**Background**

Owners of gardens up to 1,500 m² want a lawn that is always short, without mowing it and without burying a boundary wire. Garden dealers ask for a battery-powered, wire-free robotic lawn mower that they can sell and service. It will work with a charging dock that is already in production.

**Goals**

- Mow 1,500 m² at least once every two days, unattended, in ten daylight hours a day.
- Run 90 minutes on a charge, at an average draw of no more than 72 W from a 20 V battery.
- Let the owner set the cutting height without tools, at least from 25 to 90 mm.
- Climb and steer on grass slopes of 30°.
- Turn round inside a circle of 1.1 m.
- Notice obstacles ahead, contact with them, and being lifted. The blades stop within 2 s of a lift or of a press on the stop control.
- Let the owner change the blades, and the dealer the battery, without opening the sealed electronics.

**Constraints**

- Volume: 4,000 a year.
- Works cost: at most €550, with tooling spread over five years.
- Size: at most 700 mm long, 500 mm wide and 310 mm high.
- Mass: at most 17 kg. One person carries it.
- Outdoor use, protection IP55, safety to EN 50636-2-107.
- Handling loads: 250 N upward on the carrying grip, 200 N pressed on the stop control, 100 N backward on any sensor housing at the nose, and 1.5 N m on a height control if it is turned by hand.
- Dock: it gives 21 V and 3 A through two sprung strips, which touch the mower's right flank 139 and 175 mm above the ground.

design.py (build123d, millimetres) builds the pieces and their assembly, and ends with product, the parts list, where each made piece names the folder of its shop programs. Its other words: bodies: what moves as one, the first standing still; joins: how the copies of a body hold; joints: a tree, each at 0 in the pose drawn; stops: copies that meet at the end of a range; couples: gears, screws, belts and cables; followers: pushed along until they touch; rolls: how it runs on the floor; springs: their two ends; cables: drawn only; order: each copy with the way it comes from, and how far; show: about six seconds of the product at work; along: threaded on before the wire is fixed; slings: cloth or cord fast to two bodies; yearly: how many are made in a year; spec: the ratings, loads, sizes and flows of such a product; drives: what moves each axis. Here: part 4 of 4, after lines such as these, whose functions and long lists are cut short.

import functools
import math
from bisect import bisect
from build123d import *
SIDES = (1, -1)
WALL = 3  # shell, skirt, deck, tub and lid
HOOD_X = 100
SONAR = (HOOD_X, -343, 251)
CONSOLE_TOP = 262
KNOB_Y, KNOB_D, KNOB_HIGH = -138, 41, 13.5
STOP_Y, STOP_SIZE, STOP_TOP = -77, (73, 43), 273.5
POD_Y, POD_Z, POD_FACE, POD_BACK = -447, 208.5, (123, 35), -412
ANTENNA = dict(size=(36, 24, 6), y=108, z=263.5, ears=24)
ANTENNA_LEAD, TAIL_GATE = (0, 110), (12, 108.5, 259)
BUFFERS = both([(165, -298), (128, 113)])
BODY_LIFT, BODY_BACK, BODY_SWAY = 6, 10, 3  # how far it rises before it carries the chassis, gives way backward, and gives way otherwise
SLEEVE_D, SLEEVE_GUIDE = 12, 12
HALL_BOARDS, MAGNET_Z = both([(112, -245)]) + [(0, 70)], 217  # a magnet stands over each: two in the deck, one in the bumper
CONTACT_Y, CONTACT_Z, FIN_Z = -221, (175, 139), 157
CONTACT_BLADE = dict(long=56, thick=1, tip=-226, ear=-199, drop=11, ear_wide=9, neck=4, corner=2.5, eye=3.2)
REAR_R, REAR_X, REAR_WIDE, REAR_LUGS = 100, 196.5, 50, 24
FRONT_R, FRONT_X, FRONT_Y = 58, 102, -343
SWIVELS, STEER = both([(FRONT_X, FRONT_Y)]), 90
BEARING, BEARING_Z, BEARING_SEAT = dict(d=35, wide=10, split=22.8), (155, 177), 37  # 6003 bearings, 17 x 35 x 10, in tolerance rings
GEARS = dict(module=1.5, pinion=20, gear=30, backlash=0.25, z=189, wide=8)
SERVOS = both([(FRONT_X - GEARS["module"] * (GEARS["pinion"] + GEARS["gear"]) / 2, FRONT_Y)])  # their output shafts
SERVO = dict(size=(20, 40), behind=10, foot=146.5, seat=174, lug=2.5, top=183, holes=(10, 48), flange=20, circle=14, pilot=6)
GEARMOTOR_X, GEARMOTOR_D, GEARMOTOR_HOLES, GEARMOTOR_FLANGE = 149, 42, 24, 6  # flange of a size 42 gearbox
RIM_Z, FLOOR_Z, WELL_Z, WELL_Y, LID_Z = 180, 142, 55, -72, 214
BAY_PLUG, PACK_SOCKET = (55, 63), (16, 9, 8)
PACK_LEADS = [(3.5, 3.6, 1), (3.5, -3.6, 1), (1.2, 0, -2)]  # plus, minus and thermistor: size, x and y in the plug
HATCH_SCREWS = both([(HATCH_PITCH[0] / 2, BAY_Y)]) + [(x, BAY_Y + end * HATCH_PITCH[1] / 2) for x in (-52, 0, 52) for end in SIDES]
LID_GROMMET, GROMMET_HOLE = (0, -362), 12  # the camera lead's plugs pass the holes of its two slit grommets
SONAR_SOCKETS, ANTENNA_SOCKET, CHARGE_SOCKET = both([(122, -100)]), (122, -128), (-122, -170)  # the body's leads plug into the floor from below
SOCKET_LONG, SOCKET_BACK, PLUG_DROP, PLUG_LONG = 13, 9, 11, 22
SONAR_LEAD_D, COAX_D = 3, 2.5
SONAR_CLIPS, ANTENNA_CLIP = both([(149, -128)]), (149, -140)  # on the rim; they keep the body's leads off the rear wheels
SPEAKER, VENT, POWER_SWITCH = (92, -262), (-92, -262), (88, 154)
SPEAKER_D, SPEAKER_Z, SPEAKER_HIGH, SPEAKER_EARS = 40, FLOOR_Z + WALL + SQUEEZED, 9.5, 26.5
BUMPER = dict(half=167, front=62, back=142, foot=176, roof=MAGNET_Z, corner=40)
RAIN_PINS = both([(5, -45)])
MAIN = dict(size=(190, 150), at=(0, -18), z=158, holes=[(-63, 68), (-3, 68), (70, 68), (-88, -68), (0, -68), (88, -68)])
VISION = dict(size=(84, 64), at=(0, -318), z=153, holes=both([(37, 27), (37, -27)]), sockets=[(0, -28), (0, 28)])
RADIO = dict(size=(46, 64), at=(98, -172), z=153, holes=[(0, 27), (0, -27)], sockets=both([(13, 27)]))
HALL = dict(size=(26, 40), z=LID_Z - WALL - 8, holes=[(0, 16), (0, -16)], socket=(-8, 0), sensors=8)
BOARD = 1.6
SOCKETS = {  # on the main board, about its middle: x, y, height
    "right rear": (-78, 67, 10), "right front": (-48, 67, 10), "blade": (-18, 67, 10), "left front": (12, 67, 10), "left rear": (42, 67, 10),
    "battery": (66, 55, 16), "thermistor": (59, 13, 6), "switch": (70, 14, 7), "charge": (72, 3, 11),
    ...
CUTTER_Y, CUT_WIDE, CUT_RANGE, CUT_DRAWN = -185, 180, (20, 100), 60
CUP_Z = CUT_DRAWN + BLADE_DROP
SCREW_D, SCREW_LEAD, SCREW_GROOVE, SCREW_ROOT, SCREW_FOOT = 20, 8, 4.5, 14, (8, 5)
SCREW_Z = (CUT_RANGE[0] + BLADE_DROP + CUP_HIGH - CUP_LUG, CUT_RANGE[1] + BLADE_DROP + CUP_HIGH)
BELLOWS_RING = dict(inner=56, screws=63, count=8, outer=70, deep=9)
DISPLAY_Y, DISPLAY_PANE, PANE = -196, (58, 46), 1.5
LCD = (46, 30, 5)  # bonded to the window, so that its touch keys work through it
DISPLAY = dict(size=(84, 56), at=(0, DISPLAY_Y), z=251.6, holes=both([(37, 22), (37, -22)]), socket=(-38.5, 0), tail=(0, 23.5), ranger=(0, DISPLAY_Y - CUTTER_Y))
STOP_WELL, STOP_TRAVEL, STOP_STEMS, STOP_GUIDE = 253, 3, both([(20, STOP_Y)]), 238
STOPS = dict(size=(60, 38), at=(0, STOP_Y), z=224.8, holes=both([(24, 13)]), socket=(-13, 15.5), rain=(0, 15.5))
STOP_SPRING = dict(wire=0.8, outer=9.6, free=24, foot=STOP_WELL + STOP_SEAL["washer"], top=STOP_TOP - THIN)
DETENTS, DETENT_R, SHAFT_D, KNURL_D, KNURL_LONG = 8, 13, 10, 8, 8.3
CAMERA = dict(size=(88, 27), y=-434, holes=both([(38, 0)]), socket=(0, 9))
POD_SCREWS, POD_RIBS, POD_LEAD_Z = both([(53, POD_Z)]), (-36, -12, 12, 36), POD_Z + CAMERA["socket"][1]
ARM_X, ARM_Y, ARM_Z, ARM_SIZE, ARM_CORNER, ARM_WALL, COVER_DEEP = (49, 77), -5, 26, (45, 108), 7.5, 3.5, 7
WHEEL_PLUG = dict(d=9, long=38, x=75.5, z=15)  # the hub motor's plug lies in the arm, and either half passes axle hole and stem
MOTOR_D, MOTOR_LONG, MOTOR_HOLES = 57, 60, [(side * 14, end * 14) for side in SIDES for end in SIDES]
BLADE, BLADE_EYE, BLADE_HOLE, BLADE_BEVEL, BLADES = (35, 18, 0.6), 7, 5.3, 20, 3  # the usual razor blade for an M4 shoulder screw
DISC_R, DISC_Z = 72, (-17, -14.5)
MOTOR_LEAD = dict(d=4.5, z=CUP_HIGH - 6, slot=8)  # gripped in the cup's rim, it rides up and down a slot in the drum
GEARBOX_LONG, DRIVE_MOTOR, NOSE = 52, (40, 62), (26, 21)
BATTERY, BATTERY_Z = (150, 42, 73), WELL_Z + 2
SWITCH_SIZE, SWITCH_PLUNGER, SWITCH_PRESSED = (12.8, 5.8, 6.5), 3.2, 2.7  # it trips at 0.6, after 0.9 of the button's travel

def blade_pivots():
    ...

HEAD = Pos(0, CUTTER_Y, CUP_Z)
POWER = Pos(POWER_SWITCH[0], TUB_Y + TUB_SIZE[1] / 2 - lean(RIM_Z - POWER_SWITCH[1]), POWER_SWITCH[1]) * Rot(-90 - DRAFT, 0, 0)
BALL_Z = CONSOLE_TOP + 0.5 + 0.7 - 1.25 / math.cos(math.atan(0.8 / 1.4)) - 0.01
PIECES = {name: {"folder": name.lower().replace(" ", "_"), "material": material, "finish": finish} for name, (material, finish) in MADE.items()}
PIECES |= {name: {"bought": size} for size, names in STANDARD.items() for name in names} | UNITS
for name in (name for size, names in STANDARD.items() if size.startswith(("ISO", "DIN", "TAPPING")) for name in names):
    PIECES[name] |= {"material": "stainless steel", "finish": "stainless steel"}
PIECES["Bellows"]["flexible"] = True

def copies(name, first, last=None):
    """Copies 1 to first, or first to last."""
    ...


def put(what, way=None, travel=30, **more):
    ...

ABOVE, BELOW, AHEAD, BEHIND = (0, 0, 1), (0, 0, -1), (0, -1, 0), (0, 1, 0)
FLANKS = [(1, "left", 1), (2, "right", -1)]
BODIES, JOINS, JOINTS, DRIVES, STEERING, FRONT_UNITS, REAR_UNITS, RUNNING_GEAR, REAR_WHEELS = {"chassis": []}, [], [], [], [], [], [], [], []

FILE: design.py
for n, flank, side in FLANKS:
    arm, out, inward = f"{flank.title()} arm-1", (side, 0, 0), (-side, 0, 0)
    rim_screws, inner, outer = copies("Rim screw, thread lock", 3 * n - 2, 3 * n), copies("Swivel bearing inner ring", 2 * n - 1, 2 * n), copies("Swivel bearing outer ring", 2 * n - 1, 2 * n)
    seats, flange_screws = copies("Tolerance ring", 2 * n - 1, 2 * n), copies("Pinion screw, thread lock", 4 * n - 3, 4 * n)
    BODIES[f"{flank} rear wheel"] = [f"{name}-{n}" for name in ("Rear gearmotor shaft", "Rear wheel", "Wheel washer", "Wheel screw, thread lock", "Trim ring", "Wheel cap")]
    BODIES[f"{flank} pinion"] = [f"Steering servo flange-{n}", f"Steering pinion-{n}", *flange_screws]
    BODIES[f"{flank} arm"] = [arm, *[f"{name}-{n}" for name in ("Swivel stem", "Steering gear", "Stem circlip", "Arm grommet", "Hub motor plug", "Arm cover", "Hub motor stator", "Axle nut, thread lock")], *inner, *copies("Arm cover screw", 2 * n - 1, 2 * n)]
    BODIES[f"{flank} front wheel"] = [f"Hub motor shell-{n}", f"Front rim-{n}", f"Front tyre-{n}", *rim_screws]
    JOINS += [[f"Wheel cap-{n}", f"Rear wheel-{n}", "snap"], [f"Swivel stem-{n}", arm, "press"], [f"Front tyre-{n}", f"Front rim-{n}", "glue"], [f"Stem circlip-{n}", f"Swivel stem-{n}", "snap"], [f"Stem seal-{n}", "Chassis tub-1", "press"],
              [f"Arm grommet-{n}", f"Swivel stem-{n}", "press"], *[[ring, seat, "press"] for ring, seat in zip(outer, seats)], *[[seat, "Chassis tub-1", "press"] for seat in seats],
              [f"Ultrasonic sensor-{n}", f"Sonar holder-{n}", "glue"], [f"Bump magnet-{n}", "Deck-1", "glue"], [f"Rain electrode-{n}", "Console-1", "glue"], [f"Stop switch-{n}", "Stop board-1", "solder"]]
    JOINTS += [
        {"name": f"{flank} rear wheel", "type": "hinge", "on": "chassis", "moves": f"{flank} rear wheel", "at": [side * GEARMOTOR_X, 0, REAR_R], "axis": [1, 0, 0]},
        {"name": f"{flank} swivel", "type": "hinge", "on": "chassis", "moves": f"{flank} arm", "at": [*SWIVELS[n - 1], BEARING_Z[0] + 5], "axis": [0, 0, 1], "range": [-STEER, STEER]},
        {"name": f"{flank} steering servo", "type": "hinge", "on": "chassis", "moves": f"{flank} pinion", "at": [*SERVOS[n - 1], SERVO["top"] - 5], "axis": [0, 0, 1]},
        {"name": f"{flank} front wheel", "type": "hinge", "on": f"{flank} arm", "moves": f"{flank} front wheel", "at": [side * FRONT_X, FRONT_Y, FRONT_R], "axis": [1, 0, 0]},
        {"name": f"{flank} stop switch", "type": "slide", "on": "chassis", "moves": f"{flank} stop switch", "at": [*STOP_STEMS[n - 1], STOPS["z"] + SWITCH_SIZE[2]], "axis": [0, 0, -1], "range": [0, SWITCH_PRESSED]},
    ]
    BODIES[f"{flank} stop switch"] = [f"Stop switch plunger-{n}"]
    DRIVES += [{"joint": f"{flank} rear wheel", "by": [f"Rear gearmotor-{n}", f"Rear gearmotor shaft-{n}"], "rated": 4.5, "peak": 12, "speed": 345},
               {"joint": f"{flank} front wheel", "by": [f"Hub motor stator-{n}", f"Hub motor shell-{n}"], "rated": 1.2, "peak": 3, "speed": 595},
               {"joint": f"{flank} swivel", "by": [f"Steering servo-{n}", f"Steering servo flange-{n}"], "rated": 1.1, "peak": 3.5, "speed": 240}]
    STEERING += [{"follows": f"{flank} steering servo", "drive": f"{flank} swivel", "ratio": -GEARS["gear"] / GEARS["pinion"], "between": [f"Steering pinion-{n}", f"Steering gear-{n}"]}]
    FRONT_UNITS += [
        {"group": f"{flank} wheel", "steps": [put(f"Front rim-{n}"), put(f"Front tyre-{n}", out, 90), put([f"Hub motor stator-{n}", f"Hub motor shell-{n}"], out, 80), put(rim_screws, inward, 45)]},
        {"group": f"{flank} stem", "steps": [put(f"Swivel stem-{n}"), put(f"Arm grommet-{n}", BELOW, 12)]},
        {"group": f"{flank} arm", "steps": [put(arm), put(f"@{flank} stem", ABOVE, 25), put(f"@{flank} wheel", inward, 70), put(f"Axle nut, thread lock-{n}", out), put(f"Hub motor plug-{n}", out), put(f"Arm cover-{n}", out), put(f"Arm cover screw-{2 * n - 1}", BEHIND, 15), put(f"Arm cover screw-{2 * n}", AHEAD, 15)]},
    ]
    REAR_UNITS += [{"group": f"{flank} gearmotor", "steps": [put([f"Rear gearmotor-{n}", f"Rear gearmotor shaft-{n}"]), put(f"Gearmotor O-ring-{n}", inward, 120)]}]
    RUNNING_GEAR += [put(f"Stem seal-{n}", BELOW, 40), put(seats[0], BELOW), put(seats[1], ABOVE, 15), put([outer[0], inner[0]], BELOW), put(f"@{flank} arm", BELOW, 75), put([outer[1], inner[1]], ABOVE, 25),
                     put([f"Steering servo-{n}", f"Steering servo flange-{n}"], ABOVE, 45), put(copies("Servo screw", 4 * n - 3, 4 * n), ABOVE, 25), put(f"Steering pinion-{n}", ABOVE, 15), put(flange_screws, ABOVE, 15),
                     put(f"Steering gear-{n}", ABOVE, 15), put(f"Stem circlip-{n}", ABOVE, 10),
                     put(f"@{flank} gearmotor", out, 125), put(copies("Gearmotor screw", 4 * n - 3, 4 * n), out, 20)]
    REAR_WHEELS += [put(f"Rear wheel-{n}", out, 60), put(f"Wheel washer-{n}", out, 25), put(f"Wheel screw, thread lock-{n}", out, 35), put(f"Trim ring-{n}", out, 10), put(f"Wheel cap-{n}", out)]

LIFT = [CUT_RANGE[0] - CUT_DRAWN, CUT_RANGE[1] - CUT_DRAWN]
KNOB_TURN = 360 * LIFT[1] / SCREW_LEAD
FLOATING = {"Skirt": 1, "Nose band": 1, "Band screw": 2, "Comb": 1, "Comb screw": 3, "Contact holder": 1, "Charging contact": 2, "Terminal screw": 2, "Holder screw": 2, "Top shell": 1, "Shell screw": 8, "Deck": 1, "Deck screw": 8,
            "Sonar holder": 2, "Ultrasonic sensor": 2, "Sonar screw": 2, "Bump magnet": 3, "Tail": 1, "Tail screw": 2, "Rear housing": 1, "Housing screw": 8, "GNSS antenna": 1, "Antenna screw": 2, "Rear bumper": 1, "Bumper screw": 4,
            **dict.fromkeys(("Post insert", "Body post", "Post sleeve", "Post washer", "Post screw, thread lock"), len(BUFFERS))}
BODIES |= {
    "floating body": [copy for name, count in FLOATING.items() for copy in copies(name, count)],
    "cutting head": ["Motor cup-1", "Follower pin-1", "Blade motor-1", "Blade motor O-ring-1", "Blade guard-1", *copies("Blade motor screw, thread lock", 4)],
    "disc": ["Blade motor rotor-1", "Disc hub-1", "Hub washer-1", "Hub screw, thread lock-1", "Cutting disc-1", *copies("Disc screw, thread lock", 3), *copies("Blade insert", BLADES), *copies("Blade screw", BLADES)],
    **{f"blade {n}": [f"Blade-{n}"] for n in range(1, BLADES + 1)},
    "knob": ["Height screw-1", "Height knob-1", "Knob O-ring-1", "Height screw clip-1"], "detent": ["Detent ball-1"], "rocker": ["Power switch rocker-1"],
    "stop button": ["Stop button-1", *copies("Stop washer", 2), *copies("Stop screw", 2)],
}
JOINTS += [
    {"name": "body lift", "type": "slide", "on": "chassis", "moves": "floating body", "at": [*BUFFERS[0], RIM_Z - SLEEVE_GUIDE / 2], "axis": [0, 0, 1], "range": [0, BODY_LIFT], "holds_by": "hand"},
    {"name": "height knob", "type": "hinge", "on": "chassis", "moves": "knob", "at": [0, KNOB_Y, SCREW_Z[1] + 4], "axis": [0, 0, -1], "range": [-KNOB_TURN, KNOB_TURN], "holds_by": ["Detent ball-1", "Height knob-1"]},
    {"name": "cutting height", "type": "slide", "on": "chassis", "moves": "cutting head", "at": [0, CUTTER_Y, FLOOR_Z], "axis": [0, 0, 1], "range": LIFT},
    {"name": "disc", "type": "hinge", "on": "cutting head", "moves": "disc", "at": [0, CUTTER_Y, CUP_Z + 8], "axis": [0, 0, 1]},
    *[{"name": f"blade {n + 1}", "type": "hinge", "on": "disc", "moves": f"blade {n + 1}", "at": list((HEAD * pivot * Pos(0, 0, DISC_Z[0] - 0.6)).position), "axis": [0, 0, 1]} for n, pivot in enumerate(blade_pivots())],
    {"name": "detent", "type": "slide", "on": "chassis", "moves": "detent", "at": [0, KNOB_Y + DETENT_R, BALL_Z], "axis": [0, 0, -1], "range": [0, 0.8]},
    {"name": "stop button", "type": "slide", "on": "chassis", "moves": "stop button", "at": [*STOP_STEMS[0], STOP_GUIDE + 4], "axis": [0, 0, -1], "range": [0, STOP_TRAVEL]},
    {"name": "power switch", "type": "hinge", "on": "chassis", "moves": "rocker", "at": list(POWER.position), "axis": [-1, 0, 0], "range": [0, 20], "holds_by": ["Power switch rocker-1", "Power switch-1"]},
]
DRIVES += [{"joint": "disc", "by": ["Blade motor-1", "Blade motor rotor-1"], "rated": 0.2, "peak": 0.5, "speed": 16800}]
JOINS += [
    ["Membrane vent-1", "Chassis tub-1", "snap"], ["Power switch-1", "Chassis tub-1", "snap"], ["Battery plug-1", "Chassis tub-1", "snap"], ["Height screw clip-1", "Height screw-1", "snap"],
    ["Front grommet-1", "Chassis lid-1", "snap"], ["Pod grommet-1", "Pod stand-1", "snap"], ["Bump magnet-3", "Rear bumper-1", "glue"],
    ["Follower pin-1", "Motor cup-1", "glue"], ["Height knob-1", "Height screw-1", "press"], ["Detent plunger-1", "Console-1", "press"], ["Display window-1", "Console-1", "glue"], ["LCD-1", "Display window-1", "glue"],
    ["Pod bezel-1", "Pod housing-1", "glue"], ["Camera window-1", "Pod housing-1", "glue"], *[[name, "Camera board-1", "solder"] for name in ("Camera module-1", "Depth sensor-1", "Fill lamp-1")],
    *[[name, "Cutting disc-1", "press"] for name in copies("Blade insert", BLADES)], *[[name, piece, "press"] for name, piece in zip(copies("Post insert", 4), ["Top shell-1"] * 2 + ["Rear bumper-1"] * 2)],  # the inserts are melted in
]
ORDER = [
    *FRONT_UNITS, *REAR_UNITS,
    {"group": "disc", "steps": [put("Disc hub-1"), put("Cutting disc-1", BELOW), put(copies("Disc screw, thread lock", 3), BELOW, 15), put(copies("Blade insert", BLADES), BELOW, 10), put(copies("Blade", BLADES), BELOW, 10), put(copies("Blade screw", BLADES), BELOW, 15)]},
    {"group": "display", "steps": [put("Display window-1"), put("LCD-1", BELOW, 10)]},
    {"group": "stop board", "steps": [put("Stop board-1"), *[put([f"Stop switch-{n}", f"Stop switch plunger-{n}"], ABOVE, 10) for n in (1, 2)]]},
    {"group": "console", "steps": [put("Console-1"), put("@display", ABOVE, 10), put(["Detent plunger-1", "Detent ball-1"], ABOVE, 15), put(copies("Rain electrode", 2), ABOVE, 15), put(copies("Stop O-ring", 2), ABOVE, 15), put(copies("Spring seat washer", 2), ABOVE, 15), put(copies("Stop spring", 2), ABOVE, 15), put("Stop button-1", ABOVE),
                                   put(copies("Stop washer", 2), BELOW, 35), put(copies("Stop screw", 2), BELOW, 45), put("Display board-1", BELOW, 50), put("@stop board", BELOW), put(copies("Panel screw", 6), BELOW, 50)]},
    {"group": "camera", "steps": [put("Camera board-1"), put(["Camera module-1", "Depth sensor-1", "Fill lamp-1"], AHEAD, 10)]},
    {"group": "pod", "steps": [put("Pod housing-1"), put(["Pod bezel-1", "Camera window-1"], AHEAD, 10), put("@camera", BEHIND, 40), put(copies("Camera screw", 2), BEHIND, 35), put("Pod gasket-1", BEHIND, 10), put("Pod stand-1", BEHIND, 55), put(copies("Pod screw", 2), BEHIND, 15), put("Pod grommet-1", BEHIND, 50)]},
    {"group": "lid", "steps": [put("Chassis lid-1"), put("Front grommet-1", ABOVE, 10), put(copies("Hall board", 3), BELOW, 35), put(copies("Hall board screw", 6), BELOW, 40)]},
    {"group": "bumper", "steps": [put("Rear bumper-1"), put([*copies("Post insert", 3, 4), "Bump magnet-3"], BELOW, 45)]},
    {"group": "contacts", "steps": [put("Contact holder-1"), put(copies("Charging contact", 2), (1, 0, 0), 35), put(copies("Terminal screw", 2), (1, 0, 0), 15)]},
    *[{"group": f"sonar {n}", "steps": [put(f"Sonar holder-{n}"), put(f"Ultrasonic sensor-{n}", AHEAD, 50)]} for n in (1, 2)],
    {"group": "deck", "steps": [put("Deck-1"), put("@sonar 1", BELOW, 45), put("@sonar 2", BELOW, 45), put(copies("Sonar screw", 2), BELOW, 20), put(copies("Bump magnet", 2), BELOW, 10)]},
    {"group": "rear housing", "steps": [put("Rear housing-1"), put("GNSS antenna-1", BELOW, 40), put(copies("Antenna screw", 2), BELOW, 40)]},
    {"group": "top", "steps": [put("Top shell-1"), put(copies("Post insert", 2), BELOW, 20), put("@deck", ABOVE, 80), put(copies("Deck screw", 8), BELOW, 20), put("@rear housing", ABOVE, 40), put(copies("Housing screw", 4), BELOW, 20),
                               put("Tail-1", BELOW, 50), put(copies("Housing screw", 5, 8) + copies("Tail screw", 2), BELOW, 20), put("@bumper", BELOW), put(copies("Bumper screw", 4), BELOW), put(copies("Body post", 4), BELOW, 25)]},
    {"group": "body", "steps": [put("Skirt-1"), put("Nose band-1", ABOVE, 70), put(copies("Band screw", 2), BELOW, 45), put("@contacts", (1, 0, 0), 45), put(copies("Holder screw", 2), BELOW, 15), put("@top", ABOVE, 60),
                                put(copies("Shell screw", 8), BELOW, 70), put("Comb-1", BELOW, 60), put(copies("Comb screw", 3), BELOW, 60)]},
    put("Chassis tub-1"), put("Membrane vent-1", BELOW, 15), put(["Speaker gasket-1", *copies("Sonar socket", 2), "Charge socket-1", "Antenna socket-1"], ABOVE, 50), put([*copies("Socket nut", 3), "Antenna socket nut-1"], BELOW, 15),
    put("Speaker-1", ABOVE, 50), put(copies("Speaker screw", 2), ABOVE, 40), put(["Power switch-1", "Power switch rocker-1"], BEHIND), put("Battery plug-1", BELOW, 90), put("Battery pad-1", BELOW, 85),
    *RUNNING_GEAR,
    put("Motor cup-1", ABOVE, 125), put("Blade motor O-ring-1", ABOVE, 130), put(["Blade motor-1", "Blade motor rotor-1"], ABOVE, 150), put("Height screw-1", ABOVE, 70), put("Follower pin-1", (1, 0, 0), 20), put("Knob O-ring-1", ABOVE),
    put("Bellows-1", BELOW, 70), put("Bellows ring-1", BELOW, 70), put(copies("Bellows screw", BELLOWS_RING["count"]), BELOW, 20), put("Blade guard-1", BELOW), put(copies("Blade motor screw, thread lock", 4), BELOW),
    put(["Main board-1", "Vision module-1", "Radio module-1"], ABOVE, 50), put(copies("Board screw", 12), ABOVE, 35),
    put("Lid seal-1", ABOVE, 10), put("@lid", ABOVE, 110), put("@pod", AHEAD, 45), put(copies("Lid screw", 14), ABOVE, 50), put(copies("Stand screw", 2), ABOVE, 20),
    put("Console gasket-1", ABOVE, 10), put("@console", ABOVE, 65), put(copies("Console screw", 6), ABOVE, 20), put("Height screw clip-1", (1, 0, 0), 20), put("Height knob-1", ABOVE, 15),
    put("@body", path=[[0, 0, 36], [0, -15, 0], [0, 0, 200]]), put(copies("Post sleeve", 4), BELOW, 35), put(copies("Post washer", 4), BELOW, 20), put(copies("Post screw, thread lock", 4), BELOW, 35),
    put([*copies("Sonar plug", 2), "Charge plug-1", "Antenna plug-1"], BELOW, 15),
    *REAR_WHEELS, put("@disc", BELOW), put("Hub washer-1", BELOW, 10), put("Hub screw, thread lock-1", BELOW, 15),
    put("Battery-1", BELOW, 85), put("Hatch gasket-1", BELOW, 10), put("Battery hatch-1", BELOW, 15), put(copies("Hatch screw", len(HATCH_SCREWS)), BELOW, 20),
]


def lead(d, *corners, finish="black rubber"):
    """A cable through corners of (x, y, z) on the chassis or (x, y, z, body), each rounded to 3.7 diameters."""
    points, bodies = [Vector(c[:3]) for c in corners], [(*c, "chassis")[3] for c in corners]
    ways = [(b - a).normalized() for a, b in zip(points, points[1:])]
    through = [(bodies[0], points[0], ways[0])]
    for body, corner, come, go in zip(bodies[1:], points[1:], ways, ways[1:]):
        reach = 3.7 * d * math.tan(math.radians(come.get_angle(go)) / 2)
        through += [(body, corner - come * reach, come), (body, corner + go * reach, go)]
    through += [(bodies[-1], points[-1], ways[-1])]
    through = [now for before, now in zip([None] + through, through) if not before or (now[1] - before[1]).dot(now[2]) > 0.5]
    return {"d": d, "finish": finish, "through": [[body, [round(v, 1) for v in at], [round(v, 3) for v in way]] for body, at, way in through]}


def loom(*corners):
    """The supply, return and signal leads of a small board, side by side."""
    lift = [0, *[1] * (len(corners) - 2), 0]
    return [lead(1.4, *[(x + 1.3 * k, y + 1.3 * k, z + 1.3 * k * up) for (x, y, z), up in zip(corners, lift)], finish=colour) for k, colour in ((-1, RED), (0, "black rubber"), (1, GREY_LEAD))]


def plug(socket, z, pin=0):
    """The last two corners of a lead that comes down from a height into a socket of the main board."""
    x, y, high = SOCKETS[socket]
    return [(x + pin, y + MAIN["at"][1], at) for at in (z, MAIN["z"] + BOARD + high)]


def module_plug(module, k, z):
    return [(module["at"][0] + module["sockets"][k][0], module["at"][1] + module["sockets"][k][1], at) for at in (z, module["z"] + BOARD + 1)]


def floor_plug(at, apart=0, body_x=158):
    """The first two corners of a lead that leaves its plug under the floor."""
    return [(math.copysign(x, at[0]), at[1] + apart, FLOOR_Z + WALL - SOCKET_LONG - PLUG_DROP) for x in (abs(at[0]) + PLUG_LONG, body_x)]


def floor_socket(at, z, apart=0):
    """The first two corners of a lead that rises from its socket in the floor to a height."""
    return [(at[0] + apart, at[1], high) for high in (FLOOR_Z + WALL + SOCKET_BACK, z)]


def clipped(at, z):
    """The two corners of a lead that rises through its clip on the rim to a height."""
    return [(*at, high) for high in (RIM_Z - 15, z)]


def on_body(*corners):
    return [(*corner, "floating body") for corner in corners]


RED, GREY_LEAD = "red rubber", "grey rubber"
DISPLAY_LEAD_Z, STOP_LEAD_Z, STOP_EDGE = DISPLAY["z"] - BOARD - 2, STOPS["z"] + 2, STOP_Y + STOPS["size"][1] / 2
HALL_PLUGS = [(x + HALL["socket"][0], y, HALL["z"] - BOARD - 3.5) for x, y in HALL_BOARDS]

# The body's leads (sonars, contacts, antenna) end in plugs under the tub's floor; those beside the rear wheels are clipped to its rim. The console's
# looms lie in loops, so that it can be plugged in before it is set down; camera and Hall leads are plugged through its opening in the lid.
CABLES = [
    *[lead(d, *[(BAY_PLUG[0] + u, BAY_PLUG[1] + v, at) for at in (BATTERY_Z + BATTERY[2] - PACK_SOCKET[2], z)], *way, finish=colour) for (d, u, v), (z, way, colour) in zip(PACK_LEADS, (
        (194, plug("battery", 194, 3.6), RED), (194, plug("battery", 194, -3.6), "black rubber"), (180, [(50, 30, 180), *plug("thermistor", 180)], "white rubber")))],
    *[lead(1.4, (POWER_SWITCH[0], 77.5, POWER_SWITCH[1] + 3.5 * k), (POWER_SWITCH[0], 66 + 2 * k, POWER_SWITCH[1] + 3.5 * k), (POWER_SWITCH[0] + 2 * k, 66 + 2 * k, 186), *plug("switch", 186, 1.25 * k), finish=RED) for k in SIDES],
    *[lead(2.5, *floor_plug(CHARGE_SOCKET, 1.3 * k, 170 + 2 * k), *on_body((-170 - 2 * k, CONTACT_Y, z - CONTACT_BLADE["drop"]), (CONTACT_BLADE["ear"] + 3.4, CONTACT_Y, z - CONTACT_BLADE["drop"])), finish=colour)
      for z, k, colour in zip(CONTACT_Z, (-1, 1), (RED, "black rubber"))],
    *[lead(2.5, *floor_socket(CHARGE_SOCKET, 168, 1.4 * k), (-100 + 1.4 * k, -145, 168), (-100 + 1.4 * k, -48 - 1.4 * k, 170), (20, -40 - 1.4 * k, 176), *plug("charge", 182, 2 * k), finish=colour) for k, colour in zip(SIDES, (RED, "black rubber"))],
    lead(MOTOR_LEAD["d"], *[(u, CUTTER_Y, CUP_Z + w, "cutting head") for u, w in ((-15, WALL + MOTOR_LONG), (-15, MOTOR_LEAD["z"]), (-57, MOTOR_LEAD["z"]))],
         (-57, -90, 197), (-64, -20, 191), (-18, 2, 188), *plug("blade", 188)),
    lead(4, (0, CAMERA["y"] + BOARD + 4, POD_LEAD_Z), (0, -401, POD_LEAD_Z), (0, -388, 231), (*LID_GROMMET, 231), (*LID_GROMMET, 196), *module_plug(VISION, 0, 176), finish=GREY_LEAD),
    lead(3.5, *module_plug(VISION, 1, 180)[::-1], (52, -230, 180), (52, -130, 180), *plug("vision", 180), finish=GREY_LEAD),
    lead(3, *module_plug(RADIO, 1, 178)[::-1], *plug("radio", 178), finish=GREY_LEAD),
    lead(COAX_D, *floor_plug(ANTENNA_SOCKET), *clipped(ANTENNA_CLIP, 213), *on_body((125, -104, 220), (*ANTENNA_LEAD, 232), (*ANTENNA_LEAD, ANTENNA["z"]))),
    lead(COAX_D, *floor_socket(ANTENNA_SOCKET, 172), *module_plug(RADIO, 0, 172)),
    lead(2, (*SPEAKER, SPEAKER_Z + SPEAKER_HIGH), (*SPEAKER, 168), (66, -220, 174), (66, -125, 174), *plug("speaker", 174), finish=RED),
    *loom((1.5 - DISPLAY["size"][0] / 2, DISPLAY_Y, DISPLAY_LEAD_Z), (-63, DISPLAY_Y, DISPLAY_LEAD_Z), (-63, DISPLAY_Y, 197), (-63, -258, 197), (-79, -258, 194), (-79, -125, 194), *plug("display", 182)),
    lead(0.3, (0, DISPLAY_Y - LCD[1] / 2, CONSOLE_TOP - PANE - 4), *[(0, DISPLAY_Y - 30.5, z) for z in (CONSOLE_TOP - PANE - 4, DISPLAY_LEAD_Z + 1)], (0, DISPLAY_Y - 27, DISPLAY_LEAD_Z + 1), finish="orange plastic"),
    *loom((STOPS["socket"][0], STOP_EDGE - 1.5, STOP_LEAD_Z), (STOPS["socket"][0], -44, STOP_LEAD_Z), (STOPS["socket"][0], -44, 196), (STOPS["socket"][0], 2, 196), (14, 2, 195), (14, -60, 194), *plug("stop", 190)),
    *loom(HALL_PLUGS[2], (*HALL_PLUGS[2][:2], 180), *plug("rear hall", 180)),
]
for n, flank, side in FLANKS:
    arm, (x, y), axle, riser = f"{flank} arm", SWIVELS[n - 1], FRONT_X + ARM_X[0] + ARM_WALL + 8, FRONT_X + WHEEL_PLUG["x"]
    servo_back = (SERVOS[n - 1][0], FRONT_Y + SERVO["behind"] + SERVO["size"][1] / 2, SERVO["top"] - 2)
    CABLES += [
        lead(4.5, *[(side * u, 0, z) for u, z in ((GEARMOTOR_X - GEARBOX_LONG - DRIVE_MOTOR[1], REAR_R), (16, REAR_R), (16, 140), (116, 140), (116, 191))], *plug(f"{flank} rear", 191)),
        lead(4, (side * axle, y, FRONT_R, arm), (side * riser, y, FRONT_R, arm), (side * riser, y, FRONT_R + WHEEL_PLUG["z"], arm)),
        lead(4, (side * riser, y, FRONT_R + WHEEL_PLUG["z"] + WHEEL_PLUG["long"], arm), (side * riser, y, 126.5, arm), (x, y, 125.5, arm), (x, y, 206.5), (x, -305, 206.5), (side * 92, -275, 191), (side * 92, -110, 191), *plug(f"{flank} front", 188)),
        lead(3, servo_back, (servo_back[0], -290, servo_back[2]), (side * 72, -125, 184), (side * 72, -66, 183), *plug(f"{flank} servo", 182)),
        lead(SONAR_LEAD_D, *floor_plug(SONAR_SOCKETS[n - 1]), *clipped(SONAR_CLIPS[n - 1], 203), *on_body(*[(side * u, v, w) for u, v, w in ((120, -165, 226), (98, -262, 227), (72, -296, 225), (72, -322, 229))],
             (side * HOOD_X, -322, SONAR[2]), (side * HOOD_X, SONAR[1] + 9, SONAR[2])), finish=GREY_LEAD),
        lead(SONAR_LEAD_D, *floor_socket(SONAR_SOCKETS[n - 1], 185), *plug(f"{flank} sonar", 185), finish=GREY_LEAD),
        *loom(HALL_PLUGS[n - 1], (*HALL_PLUGS[n - 1][:2], 177), (side * 104, -125, 177), *plug(f"{flank} hall", 177)),
        lead(1.2, (*RAIN_PINS[n - 1], CONSOLE_TOP - 11.5), (side * 0.7, -47, STOP_LEAD_Z), (side * 0.7, STOP_EDGE, STOP_LEAD_Z), finish="white rubber"),
    ]

product = {
    "name": "Wire-free robotic lawn mower",
    "yearly": 4000,
    "pieces": PIECES,
    "bodies": BODIES,
    "joins": JOINS,
    "joints": JOINTS,
    "drives": DRIVES,
    "stops": [{"joint": "cutting height", "at": LIFT[0], "between": ["Motor cup-1", "Chassis tub-1"]}, {"joint": "cutting height", "at": LIFT[1], "between": ["Motor cup-1", "Console-1"]},
              {"joint": "stop button", "at": 0, "between": ["Stop washer-1", "Console-1"]}, {"joint": "stop button", "at": STOP_TRAVEL, "between": ["Stop button-1", "Console-1"]},
              {"joint": "body lift", "at": 0, "between": ["Body post-1", "Chassis tub-1"]}, {"joint": "body lift", "at": BODY_LIFT, "between": ["Post washer-1", "Chassis tub-1"]}],
    "couples": [*STEERING, {"follows": "cutting height", "drive": "height knob", "ratio": SCREW_LEAD / 360, "between": ["Follower pin-1", "Height screw-1"]}],
    "followers": [{"joint": "detent", "between": ["Detent ball-1", "Height knob-1"], "toward": -1}, *[{"joint": f"{flank} stop switch", "between": [f"Stop switch plunger-{n}", f"Stop screw-{n}"], "toward": -1} for n, flank, _ in FLANKS]],
    "springs": [{"copy": f"Stop spring-{k + 1}", "from": ["chassis", [*at, STOP_SPRING["foot"]]], "to": ["stop button", [*at, STOP_SPRING["top"]]]} for k, at in enumerate(STOP_STEMS)],
    "slings": [["Bellows-1", "chassis", "cutting head"]],
    "rolls": {"along": [0, -1, 0], "wheels": [[f"{flank} {end} wheel", f"{tyre}-{n}"] for n, flank, _ in FLANKS for end, tyre in (("rear", "Rear wheel"), ("front", "Front tyre"))]},
    # Rails: 20 V (21 V full), 10 A, 27 A peak, from the pack through 30 A plugs, a 25 A fuse and two P-channel FETs; the power switch works only their gates.
    # The dock's 21 V 3 A comes from the two contacts through a 5 A fuse, a diode, a shunt and a charge FET to the pack's side of those FETs: switched off,
    # nothing runs from the dock. The controller opens the charge FET when the pack is full, under 0 C or over 45 C.
    # 5 V, 2 A, from a TPS5430 feeds vision and radio modules, sonars and amplifier; 3.3 V, 0.3 A, from an AMS1117 the rest.
    # Motors: five DRV8316 three-phase drivers (8 A peak, three PWM inputs each) on the main board, each with one lead of three phases and five Hall wires:
    # rear 2 A, 5.3 A peak; front 1 A, 2.5 A peak, through axle, a plug in the arm, and the hollow stem, in which it twists by 90 degrees;
    # blade 3 A, 7.5 A peak, gripped in the cup's rim, from where a slack bow takes the 80 mm of travel.
    # Steering servos: 0.4 A, 1.5 A peak, each with one lead of switched 20 V and RS-485, which also brings back its angle.
    # Stop button: either switch, or a broken wire, clears a flip-flop (stop lead). At once it cuts the servos' supply and gates off the wheel drivers' inputs,
    # so that their low sides short the windings and brake the mower on a slope; it cuts the blade's driver after 0.7 s in which the controller brakes the disc.
    # The button springs back; the flip-flop is set again only by a key at the display while the controller allows it.
    # Sensors: three Hall boards to ADC inputs, each with two sensors, whose sum tells a lift and whose difference a bump; it mows at 0.4 m/s (1.2 J), which
    # the posts take up within their 10 mm. Rain electrodes to an ADC input by the stop board; sonars through dividers to timer inputs; LCD, its touch keys and the ranger that
    # reads the cutting height for it by I2C; camera, depth sensor and lamp to the vision module; GNSS antenna by coax to the radio module;
    # both modules by UART; speaker from a PAM8302.
    "cables": CABLES,
    "order": ORDER,
    "show": [
        {"move": {"height knob": -0.7 * KNOB_TURN}, "seconds": 1.4},
        {"move": {"roll": 600, "disc": -2880}, "seconds": 2.4, "steady": True},
        {"move": {"left swivel": 55, "right swivel": 38, "disc": -3600}, "seconds": 0.5},
        {"move": {"left swivel": -38, "right swivel": -55, "disc": -4320}, "seconds": 0.7},
        {"move": {"left swivel": 0, "right swivel": 0, "disc": -5040}, "seconds": 0.4},
        {"move": {"roll": 0, "disc": -7200, "height knob": 0.4 * KNOB_TURN}, "seconds": 1.6},
        {"move": {"stop button": STOP_TRAVEL}, "seconds": 0.3},
        {"move": {"stop button": 0, "body lift": BODY_LIFT}, "seconds": 0.3},
        {"move": {"body lift": 0}, "seconds": 0.3},
    ],
    "spec": {"grams": 15000, "volts": 20, "watts": 72, "run_hours": 1.5, "ip": 55, "use": "outdoor", "rpm": 2800,
             "loads": [{"on": "Rear bumper-1", "newtons": 250, "way": [0, 0, 1], "at": [0, BUMPER["back"] - 12, BUMPER["roof"] - 2]}, {"on": "Stop button-1", "newtons": 200, "way": [0, 0, -1], "at": [0, STOP_Y, STOP_TOP]},
                       {"on": "Pod housing-1", "newtons": 100, "way": [0, 1, 0], "at": [0, POD_Y, POD_Z + 16]}, {"joint": "height knob", "newton_metres": 1.5}],
             "work": [{"drive": "height knob", "by": "hand", "out": "cutting height", "travel": CUT_RANGE[1] - CUT_RANGE[0], "newtons": 20}]},
}
